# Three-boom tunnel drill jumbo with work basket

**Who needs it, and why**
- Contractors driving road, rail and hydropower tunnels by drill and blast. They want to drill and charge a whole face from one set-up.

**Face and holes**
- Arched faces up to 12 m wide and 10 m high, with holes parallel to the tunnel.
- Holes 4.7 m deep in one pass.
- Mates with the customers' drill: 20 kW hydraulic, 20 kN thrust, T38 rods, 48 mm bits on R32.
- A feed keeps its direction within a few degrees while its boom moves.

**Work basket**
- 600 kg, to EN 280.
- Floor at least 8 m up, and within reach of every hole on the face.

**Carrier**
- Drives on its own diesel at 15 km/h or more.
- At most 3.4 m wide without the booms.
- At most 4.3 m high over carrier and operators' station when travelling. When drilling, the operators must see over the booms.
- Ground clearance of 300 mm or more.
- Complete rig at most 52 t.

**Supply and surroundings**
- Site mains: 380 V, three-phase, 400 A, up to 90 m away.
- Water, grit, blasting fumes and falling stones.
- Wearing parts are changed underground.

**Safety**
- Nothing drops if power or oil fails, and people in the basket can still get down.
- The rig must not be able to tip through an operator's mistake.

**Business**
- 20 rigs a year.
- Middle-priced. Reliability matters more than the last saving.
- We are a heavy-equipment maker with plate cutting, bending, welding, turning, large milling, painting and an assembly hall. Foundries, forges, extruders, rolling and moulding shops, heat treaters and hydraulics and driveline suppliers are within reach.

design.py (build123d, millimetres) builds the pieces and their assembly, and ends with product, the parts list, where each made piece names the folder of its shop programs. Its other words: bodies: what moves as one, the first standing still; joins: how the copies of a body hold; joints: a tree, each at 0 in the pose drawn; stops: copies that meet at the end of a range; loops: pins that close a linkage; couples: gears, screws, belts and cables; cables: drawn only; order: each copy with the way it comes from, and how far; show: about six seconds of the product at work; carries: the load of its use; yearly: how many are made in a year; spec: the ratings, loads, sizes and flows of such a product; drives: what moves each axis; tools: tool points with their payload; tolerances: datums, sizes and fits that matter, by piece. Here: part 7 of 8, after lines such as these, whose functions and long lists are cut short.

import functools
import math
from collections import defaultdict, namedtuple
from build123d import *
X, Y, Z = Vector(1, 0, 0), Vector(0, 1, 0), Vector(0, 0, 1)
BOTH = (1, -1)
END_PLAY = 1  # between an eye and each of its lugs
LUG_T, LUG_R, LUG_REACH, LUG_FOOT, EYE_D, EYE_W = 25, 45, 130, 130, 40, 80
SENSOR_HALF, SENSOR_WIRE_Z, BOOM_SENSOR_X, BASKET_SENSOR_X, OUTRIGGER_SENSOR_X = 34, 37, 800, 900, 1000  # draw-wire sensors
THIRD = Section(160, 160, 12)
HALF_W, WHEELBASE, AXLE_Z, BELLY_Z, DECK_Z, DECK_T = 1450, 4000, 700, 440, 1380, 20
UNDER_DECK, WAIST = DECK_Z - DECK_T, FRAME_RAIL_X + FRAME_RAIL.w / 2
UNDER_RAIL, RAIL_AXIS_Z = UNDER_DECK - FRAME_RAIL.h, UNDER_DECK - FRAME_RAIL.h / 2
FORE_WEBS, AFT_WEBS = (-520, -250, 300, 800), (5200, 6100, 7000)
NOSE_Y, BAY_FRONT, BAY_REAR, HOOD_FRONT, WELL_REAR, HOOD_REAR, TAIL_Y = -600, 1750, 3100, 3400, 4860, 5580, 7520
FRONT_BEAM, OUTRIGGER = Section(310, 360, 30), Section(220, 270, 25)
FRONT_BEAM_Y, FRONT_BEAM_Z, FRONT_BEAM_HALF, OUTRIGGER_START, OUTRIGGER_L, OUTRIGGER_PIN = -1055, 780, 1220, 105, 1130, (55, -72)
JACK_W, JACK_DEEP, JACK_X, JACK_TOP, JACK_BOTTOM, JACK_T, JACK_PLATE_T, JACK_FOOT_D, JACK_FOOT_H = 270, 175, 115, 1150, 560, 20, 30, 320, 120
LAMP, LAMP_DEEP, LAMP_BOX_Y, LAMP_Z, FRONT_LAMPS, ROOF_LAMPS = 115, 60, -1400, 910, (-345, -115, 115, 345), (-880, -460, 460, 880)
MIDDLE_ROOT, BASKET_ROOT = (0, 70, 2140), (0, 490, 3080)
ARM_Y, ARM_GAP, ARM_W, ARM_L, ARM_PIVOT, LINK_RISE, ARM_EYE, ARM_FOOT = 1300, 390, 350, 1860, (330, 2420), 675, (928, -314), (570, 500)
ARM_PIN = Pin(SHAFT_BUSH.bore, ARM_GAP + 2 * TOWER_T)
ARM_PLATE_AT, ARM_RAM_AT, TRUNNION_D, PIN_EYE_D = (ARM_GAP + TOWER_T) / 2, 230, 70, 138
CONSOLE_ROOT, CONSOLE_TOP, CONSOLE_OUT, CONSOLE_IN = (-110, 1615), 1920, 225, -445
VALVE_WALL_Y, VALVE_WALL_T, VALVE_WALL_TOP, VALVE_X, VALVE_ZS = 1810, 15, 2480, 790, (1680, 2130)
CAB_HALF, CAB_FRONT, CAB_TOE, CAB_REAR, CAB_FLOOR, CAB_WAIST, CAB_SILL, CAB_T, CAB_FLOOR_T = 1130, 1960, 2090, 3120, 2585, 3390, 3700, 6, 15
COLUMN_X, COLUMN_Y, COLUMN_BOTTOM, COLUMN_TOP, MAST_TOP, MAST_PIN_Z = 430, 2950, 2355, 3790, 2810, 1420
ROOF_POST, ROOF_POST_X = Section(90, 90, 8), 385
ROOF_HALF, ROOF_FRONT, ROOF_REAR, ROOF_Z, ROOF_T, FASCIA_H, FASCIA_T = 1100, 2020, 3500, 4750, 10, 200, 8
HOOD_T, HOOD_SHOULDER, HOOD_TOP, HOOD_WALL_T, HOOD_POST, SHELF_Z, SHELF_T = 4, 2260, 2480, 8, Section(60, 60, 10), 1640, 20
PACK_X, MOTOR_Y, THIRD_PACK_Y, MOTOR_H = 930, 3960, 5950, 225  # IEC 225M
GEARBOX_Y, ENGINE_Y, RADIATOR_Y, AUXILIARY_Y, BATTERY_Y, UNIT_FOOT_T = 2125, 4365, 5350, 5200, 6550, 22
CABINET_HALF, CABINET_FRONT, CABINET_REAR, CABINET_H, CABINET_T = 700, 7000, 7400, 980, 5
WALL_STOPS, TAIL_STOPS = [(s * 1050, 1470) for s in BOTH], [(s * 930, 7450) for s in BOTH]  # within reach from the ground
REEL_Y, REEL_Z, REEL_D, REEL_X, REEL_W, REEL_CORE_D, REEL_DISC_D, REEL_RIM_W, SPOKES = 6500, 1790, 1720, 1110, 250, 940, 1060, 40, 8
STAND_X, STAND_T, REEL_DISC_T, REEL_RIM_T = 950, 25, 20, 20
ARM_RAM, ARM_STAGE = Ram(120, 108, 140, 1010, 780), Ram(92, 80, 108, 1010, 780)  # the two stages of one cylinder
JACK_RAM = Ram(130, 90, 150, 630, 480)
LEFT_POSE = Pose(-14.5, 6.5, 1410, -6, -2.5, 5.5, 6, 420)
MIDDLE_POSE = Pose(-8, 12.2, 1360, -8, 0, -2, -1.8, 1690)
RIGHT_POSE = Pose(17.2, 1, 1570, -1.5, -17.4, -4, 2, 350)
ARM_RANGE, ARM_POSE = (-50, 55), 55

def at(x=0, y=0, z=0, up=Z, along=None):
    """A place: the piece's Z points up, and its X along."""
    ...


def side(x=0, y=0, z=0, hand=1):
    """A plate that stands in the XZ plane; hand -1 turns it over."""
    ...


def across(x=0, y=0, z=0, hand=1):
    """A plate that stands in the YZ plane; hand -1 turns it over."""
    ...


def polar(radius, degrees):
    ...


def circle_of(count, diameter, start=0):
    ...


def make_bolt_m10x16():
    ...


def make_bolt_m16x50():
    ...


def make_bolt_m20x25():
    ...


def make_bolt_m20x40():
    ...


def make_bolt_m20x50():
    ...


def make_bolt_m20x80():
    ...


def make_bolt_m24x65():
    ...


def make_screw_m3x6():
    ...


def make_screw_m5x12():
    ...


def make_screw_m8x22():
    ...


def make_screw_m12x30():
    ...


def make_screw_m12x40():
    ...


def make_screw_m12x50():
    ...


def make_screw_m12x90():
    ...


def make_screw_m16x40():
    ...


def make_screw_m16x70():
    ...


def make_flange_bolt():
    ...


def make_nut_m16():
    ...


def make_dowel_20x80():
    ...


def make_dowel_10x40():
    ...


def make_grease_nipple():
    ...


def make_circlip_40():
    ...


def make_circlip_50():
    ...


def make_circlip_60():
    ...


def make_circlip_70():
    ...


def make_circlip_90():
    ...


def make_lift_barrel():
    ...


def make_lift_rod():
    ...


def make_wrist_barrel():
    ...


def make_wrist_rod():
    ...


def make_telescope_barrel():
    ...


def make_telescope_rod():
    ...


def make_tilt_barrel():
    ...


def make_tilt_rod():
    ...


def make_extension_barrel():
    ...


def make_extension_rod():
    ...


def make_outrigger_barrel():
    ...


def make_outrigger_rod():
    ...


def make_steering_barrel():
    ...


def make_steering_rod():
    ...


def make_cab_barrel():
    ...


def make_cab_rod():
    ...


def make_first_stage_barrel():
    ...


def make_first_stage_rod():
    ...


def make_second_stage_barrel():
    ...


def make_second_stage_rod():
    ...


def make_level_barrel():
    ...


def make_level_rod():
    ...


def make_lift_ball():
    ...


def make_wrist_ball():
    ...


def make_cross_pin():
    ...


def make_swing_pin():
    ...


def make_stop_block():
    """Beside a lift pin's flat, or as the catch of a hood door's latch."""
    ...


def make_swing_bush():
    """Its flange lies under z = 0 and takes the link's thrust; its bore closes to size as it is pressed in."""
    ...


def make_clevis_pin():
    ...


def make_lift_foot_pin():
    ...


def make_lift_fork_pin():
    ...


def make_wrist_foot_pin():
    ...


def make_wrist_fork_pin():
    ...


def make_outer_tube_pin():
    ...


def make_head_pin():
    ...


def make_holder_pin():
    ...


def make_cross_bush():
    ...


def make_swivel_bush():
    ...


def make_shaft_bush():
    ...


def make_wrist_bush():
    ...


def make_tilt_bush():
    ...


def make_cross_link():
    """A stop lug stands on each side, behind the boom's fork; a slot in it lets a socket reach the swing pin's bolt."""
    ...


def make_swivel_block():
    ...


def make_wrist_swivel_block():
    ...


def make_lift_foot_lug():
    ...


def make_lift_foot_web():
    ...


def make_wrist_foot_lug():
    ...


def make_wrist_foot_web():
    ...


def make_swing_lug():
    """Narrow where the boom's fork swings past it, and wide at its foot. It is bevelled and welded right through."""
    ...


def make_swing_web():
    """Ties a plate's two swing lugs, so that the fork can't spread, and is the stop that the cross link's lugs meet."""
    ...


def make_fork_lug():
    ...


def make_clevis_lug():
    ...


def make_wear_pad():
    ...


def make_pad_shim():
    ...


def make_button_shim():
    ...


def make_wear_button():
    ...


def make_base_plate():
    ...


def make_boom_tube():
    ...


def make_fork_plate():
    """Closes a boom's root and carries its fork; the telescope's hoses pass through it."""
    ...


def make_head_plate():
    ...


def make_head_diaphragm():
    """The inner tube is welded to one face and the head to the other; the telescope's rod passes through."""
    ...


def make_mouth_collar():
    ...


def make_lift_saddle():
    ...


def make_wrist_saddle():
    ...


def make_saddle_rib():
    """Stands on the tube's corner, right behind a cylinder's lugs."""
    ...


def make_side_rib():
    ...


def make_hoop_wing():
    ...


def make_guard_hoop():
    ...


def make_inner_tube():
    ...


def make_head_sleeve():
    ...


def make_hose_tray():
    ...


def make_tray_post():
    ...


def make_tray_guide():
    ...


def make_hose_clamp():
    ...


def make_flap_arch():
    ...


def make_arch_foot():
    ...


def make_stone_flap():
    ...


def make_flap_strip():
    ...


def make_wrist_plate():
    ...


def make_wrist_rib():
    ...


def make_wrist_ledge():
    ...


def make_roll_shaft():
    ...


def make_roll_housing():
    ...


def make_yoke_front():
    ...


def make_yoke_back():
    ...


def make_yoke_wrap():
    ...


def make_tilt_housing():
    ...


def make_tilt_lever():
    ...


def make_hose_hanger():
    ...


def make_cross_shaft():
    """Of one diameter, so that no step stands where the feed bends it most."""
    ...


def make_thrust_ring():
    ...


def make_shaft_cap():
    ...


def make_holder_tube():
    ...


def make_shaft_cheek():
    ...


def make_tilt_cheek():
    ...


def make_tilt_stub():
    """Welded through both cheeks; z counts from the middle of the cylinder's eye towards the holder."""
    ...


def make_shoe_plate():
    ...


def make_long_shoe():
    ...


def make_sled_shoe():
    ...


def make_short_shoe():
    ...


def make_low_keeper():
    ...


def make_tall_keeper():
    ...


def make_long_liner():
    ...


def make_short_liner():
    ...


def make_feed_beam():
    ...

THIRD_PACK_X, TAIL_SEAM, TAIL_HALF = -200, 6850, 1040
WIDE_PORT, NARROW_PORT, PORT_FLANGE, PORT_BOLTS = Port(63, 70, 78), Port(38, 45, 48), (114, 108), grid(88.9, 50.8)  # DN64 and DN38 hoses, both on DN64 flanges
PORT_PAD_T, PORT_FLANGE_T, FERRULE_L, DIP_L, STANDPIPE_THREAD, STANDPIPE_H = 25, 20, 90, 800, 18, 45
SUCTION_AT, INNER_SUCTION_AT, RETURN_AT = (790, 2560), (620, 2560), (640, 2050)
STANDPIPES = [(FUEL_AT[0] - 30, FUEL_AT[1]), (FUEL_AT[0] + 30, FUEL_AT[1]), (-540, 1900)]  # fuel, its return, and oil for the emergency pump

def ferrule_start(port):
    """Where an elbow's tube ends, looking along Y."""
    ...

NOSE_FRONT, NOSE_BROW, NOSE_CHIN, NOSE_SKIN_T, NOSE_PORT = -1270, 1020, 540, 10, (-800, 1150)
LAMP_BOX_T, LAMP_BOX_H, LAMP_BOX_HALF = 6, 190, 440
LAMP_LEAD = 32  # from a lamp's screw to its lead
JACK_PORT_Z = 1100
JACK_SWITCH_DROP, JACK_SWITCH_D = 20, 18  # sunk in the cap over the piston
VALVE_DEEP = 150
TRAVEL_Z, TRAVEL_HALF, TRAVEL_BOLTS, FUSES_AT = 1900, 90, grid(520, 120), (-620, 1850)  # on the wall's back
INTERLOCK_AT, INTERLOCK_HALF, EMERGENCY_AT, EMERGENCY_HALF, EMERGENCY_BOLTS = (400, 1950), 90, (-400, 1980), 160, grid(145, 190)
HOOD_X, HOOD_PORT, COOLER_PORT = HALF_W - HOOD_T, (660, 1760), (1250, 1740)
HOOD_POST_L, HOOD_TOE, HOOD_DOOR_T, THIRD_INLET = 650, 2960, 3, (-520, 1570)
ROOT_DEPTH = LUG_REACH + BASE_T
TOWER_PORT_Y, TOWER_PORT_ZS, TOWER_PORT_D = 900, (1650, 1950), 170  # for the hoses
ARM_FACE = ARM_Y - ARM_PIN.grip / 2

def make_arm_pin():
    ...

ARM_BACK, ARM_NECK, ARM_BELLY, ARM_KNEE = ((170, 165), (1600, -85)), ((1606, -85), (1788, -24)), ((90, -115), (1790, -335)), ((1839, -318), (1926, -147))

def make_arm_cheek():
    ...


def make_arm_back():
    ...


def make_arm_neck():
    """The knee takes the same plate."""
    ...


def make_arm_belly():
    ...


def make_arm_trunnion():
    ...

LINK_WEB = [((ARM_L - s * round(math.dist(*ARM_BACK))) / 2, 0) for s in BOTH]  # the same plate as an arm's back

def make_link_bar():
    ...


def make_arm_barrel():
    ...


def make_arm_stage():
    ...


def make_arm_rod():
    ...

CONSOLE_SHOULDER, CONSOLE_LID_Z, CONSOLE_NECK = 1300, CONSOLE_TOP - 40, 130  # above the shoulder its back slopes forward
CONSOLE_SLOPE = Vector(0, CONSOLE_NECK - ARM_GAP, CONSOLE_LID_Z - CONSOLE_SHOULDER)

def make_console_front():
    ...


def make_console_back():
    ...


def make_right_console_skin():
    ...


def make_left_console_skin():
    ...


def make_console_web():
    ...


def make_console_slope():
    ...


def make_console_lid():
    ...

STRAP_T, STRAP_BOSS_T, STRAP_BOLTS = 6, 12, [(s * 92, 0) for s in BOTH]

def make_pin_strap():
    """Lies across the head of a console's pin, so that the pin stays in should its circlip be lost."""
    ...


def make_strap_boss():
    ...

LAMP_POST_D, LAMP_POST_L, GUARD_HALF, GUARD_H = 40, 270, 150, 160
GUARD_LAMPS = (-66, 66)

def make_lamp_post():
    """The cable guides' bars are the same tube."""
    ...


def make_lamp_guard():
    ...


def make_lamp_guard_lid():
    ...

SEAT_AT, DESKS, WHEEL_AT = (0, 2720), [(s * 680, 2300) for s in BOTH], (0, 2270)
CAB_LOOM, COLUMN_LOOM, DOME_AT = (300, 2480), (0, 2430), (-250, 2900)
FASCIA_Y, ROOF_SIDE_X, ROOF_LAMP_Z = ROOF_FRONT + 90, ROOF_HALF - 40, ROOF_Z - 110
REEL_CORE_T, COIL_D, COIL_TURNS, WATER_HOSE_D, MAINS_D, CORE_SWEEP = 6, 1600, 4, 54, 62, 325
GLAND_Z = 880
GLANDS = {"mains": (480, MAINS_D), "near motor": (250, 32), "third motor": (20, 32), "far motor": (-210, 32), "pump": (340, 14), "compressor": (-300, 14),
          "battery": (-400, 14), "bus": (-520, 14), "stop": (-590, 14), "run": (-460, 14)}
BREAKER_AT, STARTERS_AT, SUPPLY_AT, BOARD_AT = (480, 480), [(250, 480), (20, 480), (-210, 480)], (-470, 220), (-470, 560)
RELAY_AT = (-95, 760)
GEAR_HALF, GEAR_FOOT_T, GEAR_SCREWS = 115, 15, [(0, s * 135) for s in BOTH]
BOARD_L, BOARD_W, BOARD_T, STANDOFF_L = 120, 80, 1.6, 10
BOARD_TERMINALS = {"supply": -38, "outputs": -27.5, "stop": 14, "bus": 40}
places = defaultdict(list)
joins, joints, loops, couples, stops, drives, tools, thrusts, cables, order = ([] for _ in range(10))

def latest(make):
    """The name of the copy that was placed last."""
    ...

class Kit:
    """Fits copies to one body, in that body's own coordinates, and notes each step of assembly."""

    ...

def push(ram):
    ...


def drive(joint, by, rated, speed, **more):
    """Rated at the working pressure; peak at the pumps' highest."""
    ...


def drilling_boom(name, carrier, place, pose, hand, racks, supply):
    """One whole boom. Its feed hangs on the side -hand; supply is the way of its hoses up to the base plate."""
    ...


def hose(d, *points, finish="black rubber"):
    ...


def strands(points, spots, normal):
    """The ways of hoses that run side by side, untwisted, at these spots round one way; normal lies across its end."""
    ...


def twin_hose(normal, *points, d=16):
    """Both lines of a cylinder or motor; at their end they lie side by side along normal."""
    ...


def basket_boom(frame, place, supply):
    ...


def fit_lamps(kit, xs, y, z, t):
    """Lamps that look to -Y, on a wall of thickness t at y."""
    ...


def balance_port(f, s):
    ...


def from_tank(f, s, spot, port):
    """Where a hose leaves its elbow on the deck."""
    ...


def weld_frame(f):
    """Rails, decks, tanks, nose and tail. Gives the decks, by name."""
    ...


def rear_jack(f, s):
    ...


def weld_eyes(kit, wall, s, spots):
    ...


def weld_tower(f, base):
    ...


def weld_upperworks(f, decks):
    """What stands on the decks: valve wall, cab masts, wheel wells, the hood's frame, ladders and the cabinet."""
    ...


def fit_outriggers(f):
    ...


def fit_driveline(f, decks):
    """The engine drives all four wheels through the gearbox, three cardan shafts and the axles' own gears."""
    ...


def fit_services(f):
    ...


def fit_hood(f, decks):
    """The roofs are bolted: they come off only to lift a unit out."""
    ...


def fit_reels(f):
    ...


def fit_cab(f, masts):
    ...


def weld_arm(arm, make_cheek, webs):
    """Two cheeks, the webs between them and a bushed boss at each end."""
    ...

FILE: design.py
def fit_console(f, name, s):
    """The parallelogram that lifts an outer boom. Its kits have X outward and Z up."""
    tower = f.moved(at(y=ARM_Y, along=X * s))
    (x, z), (dx, dz), back = ARM_PIVOT, polar(ARM_L, ARM_POSE), Y * s
    arm, link = (tower.aside(f"{name} {part}", Pos(x, 0, z + rise) * Rot(0, -ARM_POSE, 0), f"{name} {part}") for part, rise in (("arm", 0), ("arm link", LINK_RISE)))
    weld_arm(arm, make_arm_cheek, ((make_arm_back, ARM_BACK), (make_arm_neck, ARM_NECK), (make_arm_belly, ARM_BELLY), (make_arm_neck, ARM_KNEE)))
    weld_arm(link, make_link_bar, ((make_arm_back, LINK_WEB),))
    for t, label in zip(BOTH, "AB"):
        ram, foot, eye = f"{name} arm cylinder {label}", Vector(ARM_FOOT[0], t * ARM_RAM_AT, ARM_FOOT[1]), Vector(ARM_EYE[0], t * ARM_RAM_AT, ARM_EYE[1])
        line = tower.local(arm.point(eye)) - foot
        out = (line.length - ARM_RAM.closed) / 2
        barrel = tower.moved(at(*foot, up=line.cross(Y).normalized(), along=line), f"{ram} barrel")
        stage, rod = barrel.moved(Pos(out, 0, 0), f"{ram} stage"), barrel.moved(Pos(line.length, 0, 0), f"{ram} rod")
        pair = arm.step([barrel.copy(make_arm_barrel), stage.copy(make_arm_stage), rod.copy(make_arm_rod)], Y * t)
        arm.clip(latest(make_arm_trunnion), eye + Y * t * (EYE_W / 2 + END_PLAY), Y * t, TRUNNION_D)
        barrel.joint(f"{ram} foot", "hinge", f, Y)
        stage.joint(f"{ram} first stroke", "slide", barrel, X, (0, ARM_RAM.stroke), out)
        rod.joint(f"{ram} second stroke", "slide", stage, X, (0, ARM_STAGE.stroke), out)
        twin_hose(Z, f.via(s * (VALVE_X - 160 + 23 * t), VALVE_PORT_Y - VALVE_DEEP / 2, VALVE_ZS[0], -Y), f.via(s * (590 + 25 * t), ARM_Y + s * t * ARM_RAM_AT, 1450, -Z),
                  barrel.via(600, 0, ARM_RAM.outer / 2, -Z))
        loops.append({"between": [rod.body, arm.body], "at": list(arm.point(eye)), "axis": list(Y)})
    for kit in (link, arm):
        tower.take(kit, X, 1200)
        kit.pin((0, 0, 0), back, make_arm_pin, ARM_PIN)
    for t in BOTH:
        tower.pin((ARM_FOOT[0], t * ARM_RAM_AT, ARM_FOOT[1]), -back)

    console = tower.aside(f"{name} console", Pos(x + dx, 0, z + dz), f"{name} console")
    plates = [console.put(make_console_front, side(y=-s * ARM_PLATE_AT))]
    front = -s * ARM_GAP / 2
    webs = [console.put(make_right_console_skin if s > 0 else make_left_console_skin, side(y=front), back, 500, weld=plates),
            console.put(make_console_web, across(CONSOLE_IN + 25, front, 0, s), back, 500, weld=plates)]
    plates.append(console.put(make_console_back, side(y=s * ARM_PLATE_AT), back, weld=webs[0]))
    for t, wall in zip((-s, s), plates):
        weld_eyes(console, wall, t, [(0, 0)])
    straps = [console.moved(at(0, -s * ARM_PIN.grip / 2, rise, -back, along)) for rise, along in ((0, Z), (LINK_RISE, X))]
    for strap in straps:
        strap.put_all(make_strap_boss, [at(u, v, STRAP_BOSS_T / 2) for u, v in STRAP_BOLTS], Z, weld=plates[0])
    normal = X.cross(Vector(0, s * CONSOLE_SLOPE.Y, CONSOLE_SLOPE.Z)).normalized()
    console.put(make_console_slope, at(*(Vector(0, -front, CONSOLE_SHOULDER) - normal * s * DECK_T / 2), up=normal), back, weld=webs)
    lid = console.put(make_console_lid, at(0, front + s * CONSOLE_NECK / 2, CONSOLE_LID_Z + DECK_T / 2), Z, weld=webs)
    lamp = console.moved(at(-340, front + s * 90, CONSOLE_LID_Z + DECK_T, along=X * s))
    lamp_post = lamp.put(make_lamp_post, way=Z, weld=lid)
    lamp = lamp.moved(Pos(0, 30, LAMP_POST_L + LAMP_BOX_T))
    guard = lamp.put(make_lamp_guard, way=Z, weld=lamp.put(make_lamp_guard_lid, at(z=-LAMP_BOX_T / 2), Z, weld=lamp_post))
    lamp.put(make_lamp_guard_lid, at(z=GUARD_H + LAMP_BOX_T / 2), Z, weld=guard)
    fit_lamps(lamp, GUARD_LAMPS, 0, GUARD_H / 2, LAMP_BOX_T)
    tower.take(console, Vector(1, 0, 1), 900)
    for rise in (0, LINK_RISE):
        console.pin((0, 0, rise), -back, make_arm_pin, ARM_PIN)
    for strap in straps:
        strap.on(f).put(make_pin_strap, at(z=STRAP_BOSS_T + STRAP_T / 2), Z)
        strap.on(f).screws(make_bolt_m10x16, [(u, v, STRAP_BOSS_T + STRAP_T) for u, v in STRAP_BOLTS], Z)

    drive(arm.joint(f"{name} arm", "hinge", f, -Y, ARM_RANGE, ARM_POSE), pair, 2 * push(ARM_STAGE) * 0.6, 4)
    link.joint(f"{name} arm link", "hinge", f, -Y)
    console.joint(f"{name} console", "hinge", arm, Y)
    loops.append({"between": [link.body, console.body], "at": list(console.point(0, 0, LINK_RISE)), "axis": list(Y)})
    supply = [f.via(s * (VALVE_X + 235), VALVE_PORT_Y, VALVE_ZS[1], s, 0, 0), f.via(s * 1200, VALVE_PORT_Y, 2450, Z), arm.via(1250, s * 370, -200, X),
              arm.via(1800, s * 330, -300, 3, 0, -1), console.via(400, s * 310, 130, Z), console.via(170, s * 300, 480, -1, 0, 3), console.via(150, s * 295, CONSOLE_SHOULDER, Z),
              console.via(130, s * 60, CONSOLE_TOP, 0, -s, 2), console.via(30, -s * 200, CONSOLE_TOP + 90, -1, -s, 0), console.via(-290, -s * 460, CONSOLE_TOP - 10, -1, -3 * s, -1)]
    for x, row in zip(GUARD_LAMPS, strands(supply[:-3], [(-10, -52), (10, -52)], X)):
        hose(8, *row, lamp.via(x + LAMP_LEAD, 90, -150, Z), lamp.via(x + LAMP_LEAD, 30, GUARD_H / 2, -Y), lamp.via(x + LAMP_LEAD, -LAMP_BOX_T / 2, GUARD_H / 2, -Y))
    return console, at(CONSOLE_ROOT[0], -s * (ARM_PIN.grip / 2 + ROOT_DEPTH), CONSOLE_ROOT[1], along=-back), supply


VALVE_PORT_Y, VALVE_WALL_BACK = VALVE_WALL_Y - VALVE_WALL_T / 2 - VALVE_DEEP / 2, VALVE_WALL_Y + VALVE_WALL_T / 2


def down_through_deck(f, x, y):
    """From an upper valve bank to the window in the front deck."""
    s = math.copysign(1, x)
    return [f.via(s * (VALVE_X - 235), VALVE_PORT_Y + (y - 1630), VALVE_ZS[1] + 70 - abs(x) / 2, -s, 0, 0), f.via(x, y, DECK_Z + 300, -Z), f.via(x, y, DECK_Z - 10, -Z)]


def forward_between_rails(f, x):
    return [*down_through_deck(f, x, 1590), f.via(x, 1350, RAIL_AXIS_Z, -Y), f.via(x, FORE_WEBS[0] - 50, RAIL_AXIS_Z, -Y)]


def aft_between_rails(f, x):
    z = UNDER_DECK - 35
    return [*down_through_deck(f, x, 1660), f.via(x, 1760, z, Y), f.via(x, WHEELBASE, z, Y)]


def through_tower(f, s, z):
    """From a lower valve bank through the tower and out at its side."""
    return [f.via(s * (VALVE_X - 235), VALVE_PORT_Y, VALVE_ZS[0], -s, 0, 0), f.via(0, ARM_Y + ARM_PIN.grip / 2, z, -Y), f.via(0, ARM_FACE + 20, z, -Y), f.via(s * 200, TOWER_PORT_Y, z, s, 0, 0)]


# Supply rails
# 380 V, 3 phases, 400 A (222 kW): trailing cable, the reel's slip rings, main breaker; from its fused outlets three star-delta starters
#   (55 kW, 103 A, 35 mm2 each), the water pump (15 kW, 30 A), the compressor (7.5 kW, 15 A) and the charger (6 A).
#   Each of these cables has an earth core, which ends on the mounting panel; that is welded to the frame, and the door has a strap.
# 24 V, 40 A: charger, alternator and batteries, behind the battery box's fuses. The charger's 3 A outlet feeds controller board and safety relay.
#   The fuse box gives 20 A to each pair of valve banks (2 A each) and to the desks; their fused outputs feed the lamps (2 A each).
#   The bus cable (CAN) runs from the board to the banks and desks. Of the valve sections, 11 serve each drilling boom, 2 the rod grippers and the others the rest.
#   From the banks, bus and 24 V go on to the safety controller (3 A with its two valves), the length sensors and the basket's control and load pin.
#   Should mains and engine both fail, the batteries drive the emergency pump (110 A, 25 mm2), started from the basket or the cab; without them, its hand pump and the bank's overrides let the basket down.
# Stop loop: the buttons at the tail, on the valve wall, on the desks and in the basket lie in series before the safety relay.
#   Its contacts feed the board's outputs (the three starters), the starters of pump and compressor, and through the run cable the engine's
#   fuel solenoid and the travel valve's pilot dump and parking brake valves. The counterbalance valves and the spring brake then hold.
def lay_cables(f, cab):
    wall, z, gear_y = CABINET_FRONT, DECK_Z + GLAND_Z, CABINET_FRONT + 90

    def out_of_cabinet(name, x, top):
        gland = GLANDS[name][0]
        return [f.via(x, gear_y + 25, DECK_Z + top, 0, 0.4, 1), f.via(gland, wall + 5, z, -Y), f.via(gland, wall - 60, z, -Y)]

    def cable(name, spot, *points):
        hose(GLANDS[name][1], *out_of_cabinet(name, spot[0], spot[1] + GEAR_HALF), *points)

    cable("mains", BREAKER_AT, f.via(380, 6700, 2050, 0, -1, -2), f.via(STAND_X + STAND_T / 2 - 260, REEL_Y, REEL_Z, X))
    cable("third motor", STARTERS_AT[1], f.via(THIRD_PACK_X + 305, THIRD_PACK_Y + 100, DECK_Z + 490, -Y))
    for s, motor, starter, auxiliary in ((1, "near motor", 0, "pump"), (-1, "far motor", 2, "compressor")):
        cable(motor, STARTERS_AT[starter], f.via(s * 515, HOOD_REAR + 40, z, -Y), f.via(s * 515, 5000, z, -Y), f.via(s * (PACK_X - 100), MOTOR_Y + 305, SHELF_Z + 490, s, 0, 0))
        gland, d = GLANDS[auxiliary]
        start, *through_gland = out_of_cabinet(auxiliary, BREAKER_AT[0] - s * 65, BREAKER_AT[1] + GEAR_HALF)
        over = [f.via(u, gear_y + 170, z - 140, -X) for u in (BREAKER_AT[0] - 60, gland + 110) if s < 0]
        hose(d, start, *over, *through_gland, f.via(s * 540, HOOD_REAR + 40, 2100, -Y), f.via(s * 540, 5400, 2080, -Y),
             f.via(s * (675 if s > 0 else 660), AUXILIARY_Y - 50, DECK_Z + 500, s, 0, 0))
        hose(10, *(f.via(s * (VALVE_X + 35), VALVE_PORT_Y - 10, height, Z) for height in (VALVE_ZS[0] + 140, VALVE_ZS[1] - 165)))
    for k, (x, height) in enumerate((*STARTERS_AT, SUPPLY_AT)):  # from the breaker's load side to each starter and the charger
        source, low = BREAKER_AT[0] - 60 + 40 * k, DECK_Z + max(height - GEAR_HALF - 90 - 60 * k, 40)
        hose(24 if k < len(STARTERS_AT) else 10, f.via(source, gear_y, DECK_Z + BREAKER_AT[1] - GEAR_HALF, -Z), f.via(source - 75, gear_y, low, -X),
             f.via(x + 75, gear_y, low, -X), f.via(x, gear_y, DECK_Z + height - GEAR_HALF, Z))
    board_top, coil_z = (BOARD_AT[0], BOARD_AT[1] + BOARD_W / 2), DECK_Z + STARTERS_AT[0][1] + GEAR_HALF
    hose(14, f.via(SUPPLY_AT[0] + 60, gear_y, DECK_Z + SUPPLY_AT[1] + GEAR_HALF, Z), *out_of_cabinet("battery", -400, 700), f.via(-150, BATTERY_Y + 100, DECK_Z + 260, -Z))
    hose(6, f.via(SUPPLY_AT[0] + 30, gear_y - 40, DECK_Z + SUPPLY_AT[1] + GEAR_HALF, Z), f.via(BOARD_AT[0] - BOARD_TERMINALS["supply"], wall + 28, DECK_Z + BOARD_AT[1] - BOARD_W / 2, Z))
    hose(8, f.via(BOARD_AT[0] - BOARD_TERMINALS["outputs"], wall + 28, DECK_Z + board_top[1], Z), f.via(-370, wall + 50, DECK_Z + 680, X), f.via(STARTERS_AT[2][0] - 60, wall + 50, coil_z, -Z))
    for (x, _), (u, _) in zip(STARTERS_AT, STARTERS_AT[1:]):
        hose(8, f.via(u + 60, wall + 50, coil_z, Z), f.via((x + u) / 2, wall + 50, coil_z + 55, X), f.via(x - 60, wall + 50, coil_z, -Z))
    bus_way = [f.via(BOARD_AT[0] - BOARD_TERMINALS["bus"], wall + 28, DECK_Z + board_top[1], Z), *out_of_cabinet("bus", -520, 740)]
    for way, u in ((bus_way, 0), ([tail_stop(f, 1, -12, -1), f.via(800, 6950, 1420, -1, -1, 0), f.via(-300, 6880, 1450, -X), f.via(-480, 6500, 1660, 0, -2, 1)], 20)):
        hose(14, *way, f.via(-490, HOOD_REAR + 40, 1900 + u, -Y), f.via(-490, 5000, 1750 + u, -Y), f.via(-380, 3750, 1700 + u, 0, -2, -1), f.via(-250, HOOD_FRONT, 1500 + u, -Y),
             f.via(-220, 2700, 1420 + u, -Y), f.via(-380, VALVE_WALL_Y, 1480 + u, -Y), f.via(-560, VALVE_PORT_Y - 10, 1440 + u, -X),
             f.via(100 + 2 * u - VALVE_X, VALVE_PORT_Y - 10, VALVE_ZS[0] - 165, Z))
    hose(14, f.via(VALVE_X - 100, VALVE_PORT_Y - 10, VALVE_ZS[0] - 165, -Z), f.via(560, VALVE_PORT_Y - 10, 1440, -X), f.via(380, VALVE_WALL_Y, 1480, Y),
         f.via(540, 2250, 1500, Y), cab.via(*CAB_LOOM, CAB_FLOOR - 60, Z), cab.via(*CAB_LOOM, CAB_FLOOR + 40, Z), cab.via(DESKS[0][0] - 80, DESKS[0][1], CAB_FLOOR + 300, X))
    hose(10, f.via(-VALVE_X + 235, VALVE_PORT_Y, VALVE_ZS[1] + 40, X), f.via(VALVE_X - 235, VALVE_PORT_Y, VALVE_ZS[1] + 40, X))
    hose(10, cab.via(DESKS[0][0], DESKS[0][1] - 70, CAB_FLOOR + 500, -Y), cab.via(0, 2090, CAB_FLOOR + 500, -X), cab.via(DESKS[1][0], DESKS[1][1] - 70, CAB_FLOOR + 500, Y))
    hose(10, fuse_port(f, 24), f.via(-300, 2200, 1480, 1, 1, 0), f.via(330, 2750, 1900, Z), *(cab.via(CAB_LOOM[0] + 20, CAB_LOOM[1], CAB_FLOOR + u, Z) for u in (-60, 40)),
         cab.via(DESKS[0][0] - 80, DESKS[0][1], CAB_FLOOR + 260, X))
    hose(8, cab.via(DOME_AT[0], DOME_AT[1] - 18, ROOF_Z - 230, -Y), cab.via(30 - ROOF_POST_X, COLUMN_Y - 52, ROOF_Z - 450, -Z), cab.via(30 - ROOF_POST_X, COLUMN_Y - 52, COLUMN_TOP + 200, -Z),
         *(cab.via(30 - ROOF_POST_X, COLUMN_Y - 127, height, -Z) for height in (COLUMN_TOP + 40, CAB_FLOOR + 350)), cab.via(-630, DESKS[0][1] + 70, CAB_FLOOR + 100, -Y))
    for x in FRONT_LAMPS:
        hose(8, *forward_between_rails(f, x / 27), f.via(x / 27, NOSE_FRONT + 40, LAMP_Z + 65, -Y), f.via(x / 27, NOSE_FRONT - 10, LAMP_Z + 65, -Y),
             f.via(x / 2, NOSE_FRONT - 55, LAMP_Z + 30, x, 0, 0), f.via(x + LAMP_LEAD, LAMP_BOX_Y + 20, LAMP_Z, -Y), f.via(x + LAMP_LEAD, LAMP_BOX_Y - LAMP_BOX_T / 2, LAMP_Z, -Y))
    for x in ROOF_LAMPS:
        s = math.copysign(1, x)
        up_x = s * ROOF_POST_X + x / 30
        hose(8, cab.via(s * 650 + x / 30, DESKS[0][1] + 70, CAB_FLOOR + 100, Y), cab.via(up_x, COLUMN_Y - 127, CAB_FLOOR + 350, Z), cab.via(up_x, COLUMN_Y - 127, COLUMN_TOP + 40, Z),
             cab.via(up_x, COLUMN_Y - 52, COLUMN_TOP + 200, Z), cab.via(up_x, COLUMN_Y - 52, ROOF_Z - 380, Z), cab.via(up_x + s * 60, COLUMN_Y - 200, ROOF_Z - 285, -Y),
             cab.via(x + s * 45, FASCIA_Y + 120, ROOF_LAMP_Z - 20, 0, -4, 1), cab.via(x + s * LAMP_LEAD, FASCIA_Y - FASCIA_T / 2, ROOF_LAMP_Z, -Y))


def tail_stop(f, s, u, way):
    return f.via(s * TAIL_STOPS[0][0] + u, TAIL_STOPS[0][1] - 34, DECK_Z + 28, 0, way, 0)


def travel_port(f, x, way=-1, deep=55):
    return f.via(x, VALVE_WALL_BACK + deep, TRAVEL_Z - TRAVEL_HALF, 0, 0, way)


def lay_stop_loop(f):
    """The safety relay's cables, and those of the stop buttons that the bus cables' own cores don't reach."""
    (x, z), y, top = RELAY_AT, CABINET_FRONT, DECK_Z + BOARD_AT[1] + BOARD_W / 2

    def relay(s, deep):
        return f.via(x + s * 34, y + deep, DECK_Z + z, s, 0, 0)

    def gland(name):
        return [f.via(GLANDS[name][0] + 90, y + 190, DECK_Z + GLAND_Z - 40, -X), *(f.via(GLANDS[name][0], y + u, DECK_Z + GLAND_Z, -Y) for u in (5, -60))]

    hose(8, relay(-1, 35), f.via(-400, y + 30, DECK_Z + z - 20, -X), f.via(BOARD_AT[0] - BOARD_TERMINALS["stop"], y + 28, top, -Z))
    hose(8, relay(1, 35), f.via(400, y + 35, DECK_Z + z - 20, X), f.via(BREAKER_AT[0], y + 35, DECK_Z + BREAKER_AT[1] + GEAR_HALF, -Z))
    hose(14, relay(-1, 85), *gland("stop"), f.via(-760, 6950, 1800, -Z), f.via(-900, 7200, DECK_Z + 28, Y), tail_stop(f, -1, -12, 1))
    hose(10, tail_stop(f, -1, 12, -1), f.via(-700, 6950, DECK_Z + 10, X), f.via(700, 6950, DECK_Z + 10, X), tail_stop(f, 1, 12, 1))
    for s, (u, height) in zip(BOTH, WALL_STOPS):
        hose(10, f.via(u, VALVE_PORT_Y + 45, height + 34, Z), f.via(s * (VALVE_X + 235), VALVE_PORT_Y, VALVE_ZS[0] - 50, -s, 0, 0))
    solenoid = (-230, ENGINE_Y + 250, DECK_Z + 400)
    hose(14, relay(-1, 60), *gland("run"), f.via(-470, HOOD_REAR + 40, 2130, -Y), f.via(-460, 5050, 2080, -Y), f.via(*solenoid, X))
    hose(10, f.via(*solenoid, -1, -1, 0), f.via(-320, ENGINE_Y, DECK_Z + 400, -Y), f.via(-320, 3750, DECK_Z + 380, -Y), f.via(-100, HOOD_FRONT + 30, 1540, -Y),
         f.via(-180, 2100, 1540, -Y), travel_port(f, -215, 1, 90))


# Interlocks (EN 280). The safety controller reads the four jacks' pressure switches, its own inclinometer and, over the bus, the six length sensors and the basket's load pin.
#   Its first output gives booms, arms and basket their pilot oil, only while all jacks bear, both outriggers are out and the frame is level within 3 degrees.
#   Its second gives jacks and outriggers theirs, only while all telescopes are in and the basket's boom is down.
#   The load pin's force, less the levelling cylinder's share at that angle, is the basket's load: over 660 kg, or with its floor 5 degrees off, the basket stops and the alarm sounds.
def interlock_port(f, k):
    return f.via(INTERLOCK_AT[0] + 10 * k, VALVE_WALL_BACK + 50, INTERLOCK_AT[1] - INTERLOCK_HALF, -Z)


def lay_jack_leads(f, s, beam, jack):
    """From the safety controller to one side's outrigger sensor and both its jacks' switches."""
    def down(k, x, y):
        return [interlock_port(f, k), f.via(x, VALVE_WALL_BACK + 20, 1610, -Y), f.via(x, VALVE_WALL_Y - 30, 1605, -Y), f.via(x, y, DECK_Z + 30, -Z), f.via(x, y, DECK_Z - 10, -Z)]

    tip, z, top = JACK_X + JACK_RAM.outer / 2, JACK_TOP - JACK_SWITCH_DROP, FRONT_BEAM.h / 2 + 25
    hose(8, *down(s, s * 95, 1590), f.via(s * 95, 1350, RAIL_AXIS_Z + 30, -Y), f.via(s * 95, FORE_WEBS[0] - 50, RAIL_AXIS_Z + 30, -Y),
         f.via(s * (WAIST + 15), NOSE_PORT[0], NOSE_PORT[1] + 20, s, 0, 0), f.via(s * 880, FRONT_BEAM_Y + 170, FRONT_BEAM_Z + top + 80, s, -2, 0),
         beam.via(OUTRIGGER_SENSOR_X - SENSOR_HALF, 0, top + 25, X))
    hose(6, beam.via(OUTRIGGER_SENSOR_X, 0, top + 45, Z), jack.via(-40, 0, JACK_PORT_Z + 15, X), jack.via(JACK_T, 5, JACK_PORT_Z + 15, 2, 1, 0), jack.via(50, 65, z, 1, 1.5, 0),
         jack.via(JACK_X, 95, z, X), jack.via(tip + 25, 40, z, -Y), jack.via(tip, 0, z, -X))
    hose(8, *down(2 * s, s * 140, 1660), *(f.via(s * 190, y, UNDER_DECK - 12, Y) for y in (1780, WHEELBASE)), f.via(s * 190, 4850, 950, 0, 1, -1),
         f.via(s * 480, 5130, 850, s, 0.2, 0), rear_jack(f, s).via(tip + 60, s * 90, z - 40, 0, -s, 0.5), rear_jack(f, s).via(tip, 0, z, -X))


def fuse_port(f, u, way=-1):
    return f.via(FUSES_AT[0] + u, VALVE_WALL_BACK + 30, FUSES_AT[1] - 60, 0, 0, way)


def lay_fused_feeds(f):
    """From the battery box to the emergency pump and the fuse box, and from there to each side's valve banks; the safety controller's supply, bus and outputs."""
    (x, z), y = EMERGENCY_AT, VALVE_WALL_BACK + 60
    twin_hose(X, f.via(200, BATTERY_Y - 150, DECK_Z + 260, Z), f.via(440, 6150, 2180, -Y), f.via(475, HOOD_REAR + 40, 2180, -Y), f.via(475, 4000, 2150, -Y),
              f.via(400, 3620, 1900, -1, -1, -3), f.via(60, HOOD_FRONT, 1560, -Y), f.via(-100, 2200, 1600, -Y), f.via(x + 30, y + 30, z - EMERGENCY_HALF, Z), d=12)
    hose(8, f.via(x + 10, y - 40, z - EMERGENCY_HALF, -Z), f.via(x + 30, VALVE_WALL_Y, 1605, -Y), f.via(235 - VALVE_X, VALVE_PORT_Y + 40, VALVE_ZS[0] - 20, -X))
    hose(10, interlock_port(f, 3), f.via(400, VALVE_WALL_Y, 1605, -Y), f.via(VALVE_X - 235, VALVE_PORT_Y + 40, VALVE_ZS[0] - 20, X))
    hose(8, interlock_port(f, -3), f.via(300, y, 1730, -X), travel_port(f, 160, 1, 85))
    hose(14, f.via(-250, BATTERY_Y - 100, DECK_Z + 260, Z), f.via(-440, 6150, 2080, -Y), f.via(-465, HOOD_REAR + 40, 1860, -Y), f.via(-465, 5000, 1800, -Y),
         f.via(-380, 3750, 1745, 0, -2, -1), f.via(-280, HOOD_FRONT, 1520, -Y), f.via(-520, 2100, 1480, -1, -3, 0), fuse_port(f, -24, 1))
    for s, u in ((-1, -8), (1, 8)):
        hose(10, fuse_port(f, u), f.via(s * 430 - 60, VALVE_WALL_BACK + 45, 1660, 1, 0, -0.5), f.via(s * 430, VALVE_WALL_Y, 1590, -Y),
             f.via(s * (VALVE_X - 235), VALVE_PORT_Y + 20, VALVE_ZS[0] - 65, s, 0, 0))


def lay_travel_lines(f, cab, axle):
    """Steering wheel, brake pedal and gear selector reach the travel valve, and through it the steering cylinders, both axles' brakes and the gearbox."""
    column = [travel_port(f, 0), f.via(0, 2150, 1520, Y), f.via(0, 2800, 1900, Z), cab.via(*COLUMN_LOOM, CAB_FLOOR - 60, Z), cab.via(*COLUMN_LOOM, CAB_FLOOR + 100, Z),
              cab.via(WHEEL_AT[0], WHEEL_AT[1] + 70, CAB_FLOOR + 220, -Y)]
    for row in strands(column, [*circle_of(6, 32), (0, 0)], X):  # pressure, return, left, right, brake supply, brake, and the selector's cable
        hose(14, *row)

    def down(x, y):
        return [travel_port(f, x, deep=40), f.via(x, VALVE_WALL_Y - 10, 1570, -Y), f.via(x, y, DECK_Z + 30, -Z), f.via(x, y, DECK_Z - 10, -Z)]

    def aft(x):
        return [*down(x, 1660), f.via(x, 1760, UNDER_DECK - 35, Y), f.via(x, WHEELBASE, UNDER_DECK - 35, Y)]

    for s in BOTH:
        twin_hose(X, *aft(s * 215), axle.via(s * 225, 225, 130, -Z), axle.via(s * 228, 240, 25, -Z))
    hose(14, *aft(165)[:-1], f.via(165, 3750, UNDER_DECK - 35, Y), axle.via(215, 0, 100, -Z))
    twin_hose(X, *down(110, 1590), f.via(60, 1350, RAIL_AXIS_Z - 60, -Y), f.via(60, FORE_WEBS[2] - 40, RAIL_AXIS_Z - 60, -Y), f.via(170, 245, UNDER_RAIL, -Z),
              f.via(170, 210, AXLE_Z + 40, -Y), d=14)  # service brake and parking brake
    hose(10, *down(-110, 1660), f.via(-110, GEARBOX_Y - 225, 1230, Y))


def lay_oil_lines(f):
    """Each drilling boom's bank has a pump of its own: the side packs feed the upper banks, and the third the near lower one.
    Link hoses join all four for return oil, the oil for setting up, water and air. All return oil goes through the cooler to the tanks."""
    x, z = HOOD_PORT

    def to_cooler(s, row):
        u, v = COOLER_PORT[0] + 24 * s, COOLER_PORT[1] + 24 * row
        return [f.via(s * 330 + 500, 2340 - 20 * s, v - 170, 2 - s, 0.5 + s / 2, 0), f.via(u - 230 + 20 * s, 2600, v - 170, 1, 3, 0), f.via(u - 60, 3100, v - 150, 1, 4, 1),
                f.via(u, HOOD_FRONT, v, Y), f.via(u, 5000, v, Y),
                f.via(PACK_X + 30 * s + 190 * row, AUXILIARY_Y + 130, DECK_Z + 185, -Z)]

    end, middle = ferrule_start(WIDE_PORT) + Y * FERRULE_L, WAIST - PORT_PAD_T
    hose(WIDE_PORT.hose, balance_port(f, 1).via(*end, Y), balance_port(f, 1).via(0, end.Y + middle - end.Z, middle, Z), balance_port(f, -1).via(*end, -Y))  # keeps both tanks at one level
    for k, d in enumerate((38, 25, 32, 20)):
        hose(d, *(f.via(s * (VALVE_X - 235), VALVE_PORT_Y + 38, VALVE_ZS[1] + 54 - 36 * k, -X) for s in BOTH))
        for s in BOTH:
            hose(d, *(f.via(s * (VALVE_X - 150 + 100 * k), VALVE_PORT_Y - 55, height, Z) for height in (VALVE_ZS[0] + 75, VALVE_ZS[1] - 75)))
    for s in BOTH:
        def through_wall(u, height, way=1):
            return [f.via(s * u, VALVE_WALL_Y - 20, height, 0, way, 0), f.via(s * u, VALVE_WALL_Y + 40, height, 0, way, 0)][::way]

        def from_bank(u, height, way=1):
            return [f.via(s * (u + 280), VALVE_PORT_Y - 10, VALVE_ZS[0] - 165, 0, 0, -way), f.via(s * (u + 140), VALVE_PORT_Y - 40, 1420, -s * way, 0, 0),
                    *through_wall(u, height, way)[::way]][::way]

        pump = (s * (PACK_X - 110), MOTOR_Y - 285, SHELF_Z + MOTOR_H)
        hose(WIDE_PORT.hose, from_tank(f, s, SUCTION_AT, WIDE_PORT), f.via(s * (x + 70), 3080, 1590, 0, 3, 1), f.via(s * (x + 50), HOOD_FRONT, z - 10, 0, 3, 1),
             f.via(pump[0], pump[1], pump[2] - 50, s, 1, 0))
        hose(32, f.via(pump[0], pump[1], pump[2] + 70, -s, 0, 0), f.via(s * (x - 10), HOOD_FRONT, z + 60, 0, -2, -1), f.via(s * (x + 10), 3080, 1620, 0, -4, -1),
             f.via(s * 700, 2400, 1590, -Y), f.via(s * 760, 2050, 1600, -Y), f.via(s * VALVE_X, VALVE_WALL_BACK + 115, 1900, Z),
             f.via(s * VALVE_X, VALVE_WALL_BACK - VALVE_WALL_T, VALVE_ZS[1], -Y))
        hose(40, *from_bank(410, 1560), *to_cooler(s, 1))
        hose(NARROW_PORT.hose, from_tank(f, s, RETURN_AT, NARROW_PORT), *to_cooler(s, -1))
        twin_hose(Y, *from_bank(300, 1470), f.via(s * 200, 2750, 1410, Y), f.via(s * (COLUMN_X - THIRD.h / 2 - 30), COLUMN_Y, MAST_PIN_Z, s, 0, 0),
                  f.via(s * (COLUMN_X - 36), COLUMN_Y, MAST_PIN_Z, s, 0, 0))
        twin_hose(Z, *from_bank(320, 1590), f.via(s * 280, 2700, 1500, Y), f.via(s * 300, HOOD_FRONT, 1560, Y), f.via(s * 420, 3900, 1760, 0, 3, 1), f.via(s * 535, 5000, 1800, Y),
                  f.via(s * 535, HOOD_REAR + 40, 1800, Y), f.via(s * 560, REEL_Y - 250, REEL_Z + 70, Y), f.via(s * (STAND_X + STAND_T / 2 - 260), REEL_Y, REEL_Z + 70, s, 0, 0))
    pump_x, (inlet_x, inlet_z), low = THIRD_PACK_X - 285, THIRD_INLET, SHELF_Z + WIDE_PORT.hose / 2 + 15
    hose(WIDE_PORT.hose, from_tank(f, -1, INNER_SUCTION_AT, WIDE_PORT), f.via(-600, 3080, 1570, 0, 3, 1), f.via(-600, HOOD_FRONT, low, Y), f.via(-600, WELL_REAR, low, Y),
         f.via(inlet_x, HOOD_REAR, inlet_z, Y), f.via(inlet_x, THIRD_PACK_Y - 110, inlet_z, Y))
    hose(32, f.via(VALVE_X - 235, VALVE_PORT_Y + 35, VALVE_ZS[0] - 55, -X), f.via(260, VALVE_WALL_Y, 1500, Y), f.via(-200, 2350, 1440, -1, 1, 0), f.via(-570, 2800, 1610, Y),
         f.via(-575, 3100, 1645, 0, 4, 1), f.via(70 - x, HOOD_FRONT, z + 42, 0, 2, 1), f.via(-487, 3900, 1990, Y), f.via(-487, HOOD_REAR + 60, 1990, Y),
         f.via(pump_x + 42, THIRD_PACK_Y, DECK_Z + MOTOR_H + 130, -Z))
    (u, v), y = EMERGENCY_AT, VALVE_WALL_BACK + 60
    hose(18, f.via(*STANDPIPES[2], DECK_Z + STANDPIPE_H, Z), f.via(u - 30, y + 20, v - EMERGENCY_HALF, Z))
    hose(14, f.via(u - 10, y - 15, v - EMERGENCY_HALF, -Z), f.via(u, VALVE_WALL_Y, 1600, -Y), f.via(235 - VALVE_X, VALVE_PORT_Y + 10, VALVE_ZS[0] - 25, -X))


def lay_services(f):
    """Water, air, fuel and coolant, the engine's oil pump, and the batteries' leads."""
    def to_bank(x, z):
        s = math.copysign(1, x)
        return [f.via(x, HOOD_FRONT + 30, z, -Y), f.via(x, VALVE_WALL_Y - 20, z, -Y), f.via(s * (VALVE_X - 235), VALVE_PORT_Y - 35, VALVE_ZS[0] - 55, s, 0, 0)]

    def engine(s, y, z, way):
        return f.via(s * 230, ENGINE_Y + y, DECK_Z + z, s * way, 0, 0)

    pump_y = AUXILIARY_Y - 50
    hose(WATER_HOSE_D, f.via(260 - STAND_X - STAND_T / 2, REEL_Y, REEL_Z, X), f.via(0, 6300, 2050, 1, -1, 0), f.via(485, HOOD_REAR + 60, 1950, -Y),
         f.via(485, HOOD_REAR - 60, 1950, -Y), f.via(480, pump_y + 60, 1660, 0, -1, -3), f.via(PACK_X - 260, pump_y, DECK_Z + 90, X))
    for s, d, x in ((1, 38, PACK_X - 200), (-1, 20, PACK_X - 270)):  # flushing water, and oiled air for the drills
        hose(d, f.via(s * x, pump_y, DECK_Z + 340, -s, 0, 0), f.via(s * 440, 4950, 1880, -Y), f.via(s * 400, 3700, 1800, 0, -2, -1), *to_bank(s * 150, 1590))
    for s, spot in zip(BOTH, STANDPIPES):  # fuel and its return
        hose(16, f.via(*spot, DECK_Z + STANDPIPE_H, Z), f.via(spot[0] + 40, spot[1] + 90, 1480 + 9 * s, 1, 1, 0), f.via(-500, 3250, 1460 + 9 * s, 3, 1, 0),
             f.via(-340, HOOD_FRONT + 30, 1470 + 9 * s, Y), f.via(-330, 3800, 1600 + 9 * s, 0, 2, 1), engine(-1, -450, 300 + 9 * s, -1))
    hose(NARROW_PORT.hose, from_tank(f, 1, INNER_SUCTION_AT, NARROW_PORT), f.via(590, 3070, 1500, Y), f.via(375, HOOD_FRONT - 30, 1490, Y),
         f.via(400, 3600, 1540, 0, 2, 1), f.via(260, 3765, 1680, -X))
    hose(25, f.via(205, 3665, 1680, -Y), f.via(205, HOOD_FRONT + 30, 1540, -Y), f.via(205, 2150, 1540, -Y), travel_port(f, 205, 1, 90))
    twin_hose(Z, travel_port(f, -160, deep=85), *to_bank(-200, 1540)[1:], d=25)  # the oil that steering and brakes leave over, and their return
    for s, z in ((1, 880), (-1, 150)):
        hose(50, engine(s, 520, 560 if s > 0 else 260, 1), f.via(s * 375, ENGINE_Y + 720, DECK_Z + z, Y), f.via(s * 375, RADIATOR_Y - 85, DECK_Z + z, Y))
    twin_hose(Y, f.via(-220, BATTERY_Y - 150, DECK_Z + 260, Z), f.via(-380, 6150, 2180, -Y), f.via(-480, HOOD_REAR + 40, 2180, -Y), f.via(-470, 5100, 2180, -Y),
              f.via(-440, ENGINE_Y + 420, 2050, 0, -1, -2), engine(-1, 330, 560, -1))


def build_rig():
    f = Kit("frame", Location(), order)
    decks = weld_frame(f)
    weld_tower(f, decks["front"])
    masts = weld_upperworks(f, decks)
    fit_outriggers(f)
    axle = fit_driveline(f, decks)
    fit_reels(f)
    fit_services(f)
    consoles = [fit_console(f, name, s) for name, s in (("left", -1), ("right", 1))]
    cab = fit_cab(f, masts)
    lay_cables(f, cab)
    lay_stop_loop(f)
    lay_fused_feeds(f)
    lay_travel_lines(f, cab, axle)
    lay_oil_lines(f)
    lay_services(f)
    fit_hood(f, decks)
    drilling_boom("middle", f, at(*MIDDLE_ROOT, along=-Y), MIDDLE_POSE, 1, False,
                  [*through_tower(f, 1, TOWER_PORT_ZS[0]), f.via(480, 640, 1900, 0, -1, 1), f.via(440, 150, 2280, -0.3, -1, 0.1)])
    for (console, place, supply), name, pose, hand in zip(consoles, ("left", "right"), (LEFT_POSE, RIGHT_POSE), BOTH):
        drilling_boom(name, console, place, pose, hand, True, supply)
    return basket_boom(f, at(*BASKET_ROOT, along=-Y), [*through_tower(f, -1, TOWER_PORT_ZS[1]), f.via(-430, 820, 2300, Z), f.via(-400, 560, 2950, 0.1, -1, 1)])


basket_floor = build_rig()

if __name__ == "__main__":
    assembly = Compound(children=[
        *[place * make_bolt_m10x16() for place in places[make_bolt_m10x16]],  # Bolt m10x16
        *[place * make_bolt_m16x50() for place in places[make_bolt_m16x50]],  # Bolt m16x50
        *[place * make_bolt_m20x25() for place in places[make_bolt_m20x25]],  # Bolt m20x25
        *[place * make_bolt_m20x40() for place in places[make_bolt_m20x40]],  # Bolt m20x40
        *[place * make_bolt_m20x50() for place in places[make_bolt_m20x50]],  # Bolt m20x50
        *[place * make_bolt_m20x80() for place in places[make_bolt_m20x80]],  # Bolt m20x80

        *[place * make_bolt_m24x65() for place in places[make_bolt_m24x65]],  # Bolt m24x65
        *[place * make_screw_m3x6() for place in places[make_screw_m3x6]],  # Screw m3x6
        *[place * make_screw_m5x12() for place in places[make_screw_m5x12]],  # Screw m5x12
        *[place * make_screw_m8x22() for place in places[make_screw_m8x22]],  # Screw m8x22
        *[place * make_screw_m12x30() for place in places[make_screw_m12x30]],  # Screw m12x30
        *[place * make_screw_m12x40() for place in places[make_screw_m12x40]],  # Screw m12x40
        *[place * make_screw_m12x50() for place in places[make_screw_m12x50]],  # Screw m12x50
        *[place * make_screw_m12x90() for place in places[make_screw_m12x90]],  # Screw m12x90
        *[place * make_screw_m16x40() for place in places[make_screw_m16x40]],  # Screw m16x40
        *[place * make_screw_m16x70() for place in places[make_screw_m16x70]],  # Screw m16x70
        *[place * make_flange_bolt() for place in places[make_flange_bolt]],  # Flange bolt
        *[place * make_nut_m16() for place in places[make_nut_m16]],  # Nut m16
        *[place * make_dowel_20x80() for place in places[make_dowel_20x80]],  # Dowel 20x80
        *[place * make_dowel_10x40() for place in places[make_dowel_10x40]],  # Dowel 10x40
        *[place * make_grease_nipple() for place in places[make_grease_nipple]],  # Grease nipple
        *[place * make_circlip_40() for place in places[make_circlip_40]],  # Circlip 40
        *[place * make_circlip_50() for place in places[make_circlip_50]],  # Circlip 50
        *[place * make_circlip_60() for place in places[make_circlip_60]],  # Circlip 60
        *[place * make_circlip_70() for place in places[make_circlip_70]],  # Circlip 70
        *[place * make_circlip_90() for place in places[make_circlip_90]],  # Circlip 90
        *[place * make_lift_barrel() for place in places[make_lift_barrel]],  # Lift barrel
        *[place * make_lift_rod() for place in places[make_lift_rod]],  # Lift rod
        *[place * make_wrist_barrel() for place in places[make_wrist_barrel]],  # Wrist barrel
        *[place * make_wrist_rod() for place in places[make_wrist_rod]],  # Wrist rod
        *[place * make_telescope_barrel() for place in places[make_telescope_barrel]],  # Telescope barrel
        *[place * make_telescope_rod() for place in places[make_telescope_rod]],  # Telescope rod
        *[place * make_tilt_barrel() for place in places[make_tilt_barrel]],  # Tilt barrel
        *[place * make_tilt_rod() for place in places[make_tilt_rod]],  # Tilt rod
        *[place * make_extension_barrel() for place in places[make_extension_barrel]],  # Extension barrel
        *[place * make_extension_rod() for place in places[make_extension_rod]],  # Extension rod
        *[place * make_outrigger_barrel() for place in places[make_outrigger_barrel]],  # Outrigger barrel
        *[place * make_outrigger_rod() for place in places[make_outrigger_rod]],  # Outrigger rod
        *[place * make_steering_barrel() for place in places[make_steering_barrel]],  # Steering barrel
        *[place * make_steering_rod() for place in places[make_steering_rod]],  # Steering rod
        *[place * make_cab_barrel() for place in places[make_cab_barrel]],  # Cab barrel
        *[place * make_cab_rod() for place in places[make_cab_rod]],  # Cab rod
        *[place * make_first_stage_barrel() for place in places[make_first_stage_barrel]],  # First stage barrel
        *[place * make_first_stage_rod() for place in places[make_first_stage_rod]],  # First stage rod
        *[place * make_second_stage_barrel() for place in places[make_second_stage_barrel]],  # Second stage barrel
        *[place * make_second_stage_rod() for place in places[make_second_stage_rod]],  # Second stage rod
        *[place * make_level_barrel() for place in places[make_level_barrel]],  # Level barrel
        *[place * make_level_rod() for place in places[make_level_rod]],  # Level rod
        *[place * make_lift_ball() for place in places[make_lift_ball]],  # Lift ball
        *[place * make_wrist_ball() for place in places[make_wrist_ball]],  # Wrist ball
        *[place * make_cross_pin() for place in places[make_cross_pin]],  # Cross pin
        *[place * make_swing_pin() for place in places[make_swing_pin]],  # Swing pin
        *[place * make_stop_block() for place in places[make_stop_block]],  # Stop block
        *[place * make_swing_bush() for place in places[make_swing_bush]],  # Swing bush
        *[place * make_clevis_pin() for place in places[make_clevis_pin]],  # Clevis pin
        *[place * make_lift_foot_pin() for place in places[make_lift_foot_pin]],  # Lift foot pin
        *[place * make_lift_fork_pin() for place in places[make_lift_fork_pin]],  # Lift fork pin
        *[place * make_wrist_foot_pin() for place in places[make_wrist_foot_pin]],  # Wrist foot pin
        *[place * make_wrist_fork_pin() for place in places[make_wrist_fork_pin]],  # Wrist fork pin
        *[place * make_outer_tube_pin() for place in places[make_outer_tube_pin]],  # Outer tube pin
        *[place * make_head_pin() for place in places[make_head_pin]],  # Head pin
        *[place * make_holder_pin() for place in places[make_holder_pin]],  # Holder pin
        *[place * make_cross_bush() for place in places[make_cross_bush]],  # Cross bush
        *[place * make_swivel_bush() for place in places[make_swivel_bush]],  # Swivel bush
        *[place * make_shaft_bush() for place in places[make_shaft_bush]],  # Shaft bush
        *[place * make_wrist_bush() for place in places[make_wrist_bush]],  # Wrist bush
        *[place * make_tilt_bush() for place in places[make_tilt_bush]],  # Tilt bush
        *[place * make_cross_link() for place in places[make_cross_link]],  # Cross link
        *[place * make_swivel_block() for place in places[make_swivel_block]],  # Swivel block
        *[place * make_wrist_swivel_block() for place in places[make_wrist_swivel_block]],  # Wrist swivel block
        *[place * make_lift_foot_lug() for place in places[make_lift_foot_lug]],  # Lift foot lug
        *[place * make_lift_foot_web() for place in places[make_lift_foot_web]],  # Lift foot web
        *[place * make_wrist_foot_lug() for place in places[make_wrist_foot_lug]],  # Wrist foot lug
        *[place * make_wrist_foot_web() for place in places[make_wrist_foot_web]],  # Wrist foot web
        *[place * make_swing_lug() for place in places[make_swing_lug]],  # Swing lug
        *[place * make_swing_web() for place in places[make_swing_web]],  # Swing web
        *[place * make_fork_lug() for place in places[make_fork_lug]],  # Fork lug
        *[place * make_clevis_lug() for place in places[make_clevis_lug]],  # Clevis lug
        *[place * make_wear_pad() for place in places[make_wear_pad]],  # Wear pad
        *[place * make_pad_shim() for place in places[make_pad_shim]],  # Pad shim
        *[place * make_button_shim() for place in places[make_button_shim]],  # Button shim
        *[place * make_wear_button() for place in places[make_wear_button]],  # Wear button
        *[place * make_base_plate() for place in places[make_base_plate]],  # Base plate
        *[place * make_boom_tube() for place in places[make_boom_tube]],  # Boom tube
        *[place * make_fork_plate() for place in places[make_fork_plate]],  # Fork plate
        *[place * make_head_plate() for place in places[make_head_plate]],  # Head plate
        *[place * make_head_diaphragm() for place in places[make_head_diaphragm]],  # Head diaphragm
        *[place * make_mouth_collar() for place in places[make_mouth_collar]],  # Mouth collar
        *[place * make_lift_saddle() for place in places[make_lift_saddle]],  # Lift saddle
        *[place * make_wrist_saddle() for place in places[make_wrist_saddle]],  # Wrist saddle
        *[place * make_saddle_rib() for place in places[make_saddle_rib]],  # Saddle rib
        *[place * make_side_rib() for place in places[make_side_rib]],  # Side rib
        *[place * make_hoop_wing() for place in places[make_hoop_wing]],  # Hoop wing
        *[place * make_guard_hoop() for place in places[make_guard_hoop]],  # Guard hoop
        *[place * make_inner_tube() for place in places[make_inner_tube]],  # Inner tube
        *[place * make_head_sleeve() for place in places[make_head_sleeve]],  # Head sleeve
        *[place * make_hose_tray() for place in places[make_hose_tray]],  # Hose tray
        *[place * make_tray_post() for place in places[make_tray_post]],  # Tray post
        *[place * make_tray_guide() for place in places[make_tray_guide]],  # Tray guide
        *[place * make_hose_clamp() for place in places[make_hose_clamp]],  # Hose clamp
        *[place * make_flap_arch() for place in places[make_flap_arch]],  # Flap arch
        *[place * make_arch_foot() for place in places[make_arch_foot]],  # Arch foot
        *[place * make_stone_flap() for place in places[make_stone_flap]],  # Stone flap
        *[place * make_flap_strip() for place in places[make_flap_strip]],  # Flap strip
        *[place * make_wrist_plate() for place in places[make_wrist_plate]],  # Wrist plate
        *[place * make_wrist_rib() for place in places[make_wrist_rib]],  # Wrist rib
        *[place * make_wrist_ledge() for place in places[make_wrist_ledge]],  # Wrist ledge
        *[place * make_roll_shaft() for place in places[make_roll_shaft]],  # Roll shaft
        *[place * make_roll_housing() for place in places[make_roll_housing]],  # Roll housing
        *[place * make_yoke_front() for place in places[make_yoke_front]],  # Yoke front
        *[place * make_yoke_back() for place in places[make_yoke_back]],  # Yoke back
        *[place * make_yoke_wrap() for place in places[make_yoke_wrap]],  # Yoke wrap
        *[place * make_tilt_housing() for place in places[make_tilt_housing]],  # Tilt housing
        *[place * make_tilt_lever() for place in places[make_tilt_lever]],  # Tilt lever
        *[place * make_hose_hanger() for place in places[make_hose_hanger]],  # Hose hanger
        *[place * make_cross_shaft() for place in places[make_cross_shaft]],  # Cross shaft
        *[place * make_thrust_ring() for place in places[make_thrust_ring]],  # Thrust ring
        *[place * make_shaft_cap() for place in places[make_shaft_cap]],  # Shaft cap
        *[place * make_holder_tube() for place in places[make_holder_tube]],  # Holder tube
        *[place * make_shaft_cheek() for place in places[make_shaft_cheek]],  # Shaft cheek
        *[place * make_tilt_cheek() for place in places[make_tilt_cheek]],  # Tilt cheek
        *[place * make_tilt_stub() for place in places[make_tilt_stub]],  # Tilt stub
        *[place * make_shoe_plate() for place in places[make_shoe_plate]],  # Shoe plate
        *[place * make_long_shoe() for place in places[make_long_shoe]],  # Long shoe
        *[place * make_sled_shoe() for place in places[make_sled_shoe]],  # Sled shoe
        *[place * make_short_shoe() for place in places[make_short_shoe]],  # Short shoe
        *[place * make_low_keeper() for place in places[make_low_keeper]],  # Low keeper
        *[place * make_tall_keeper() for place in places[make_tall_keeper]],  # Tall keeper
        *[place * make_long_liner() for place in places[make_long_liner]],  # Long liner
        *[place * make_short_liner() for place in places[make_short_liner]],  # Short liner
        *[place * make_feed_beam() for place in places[make_feed_beam]],  # Feed beam
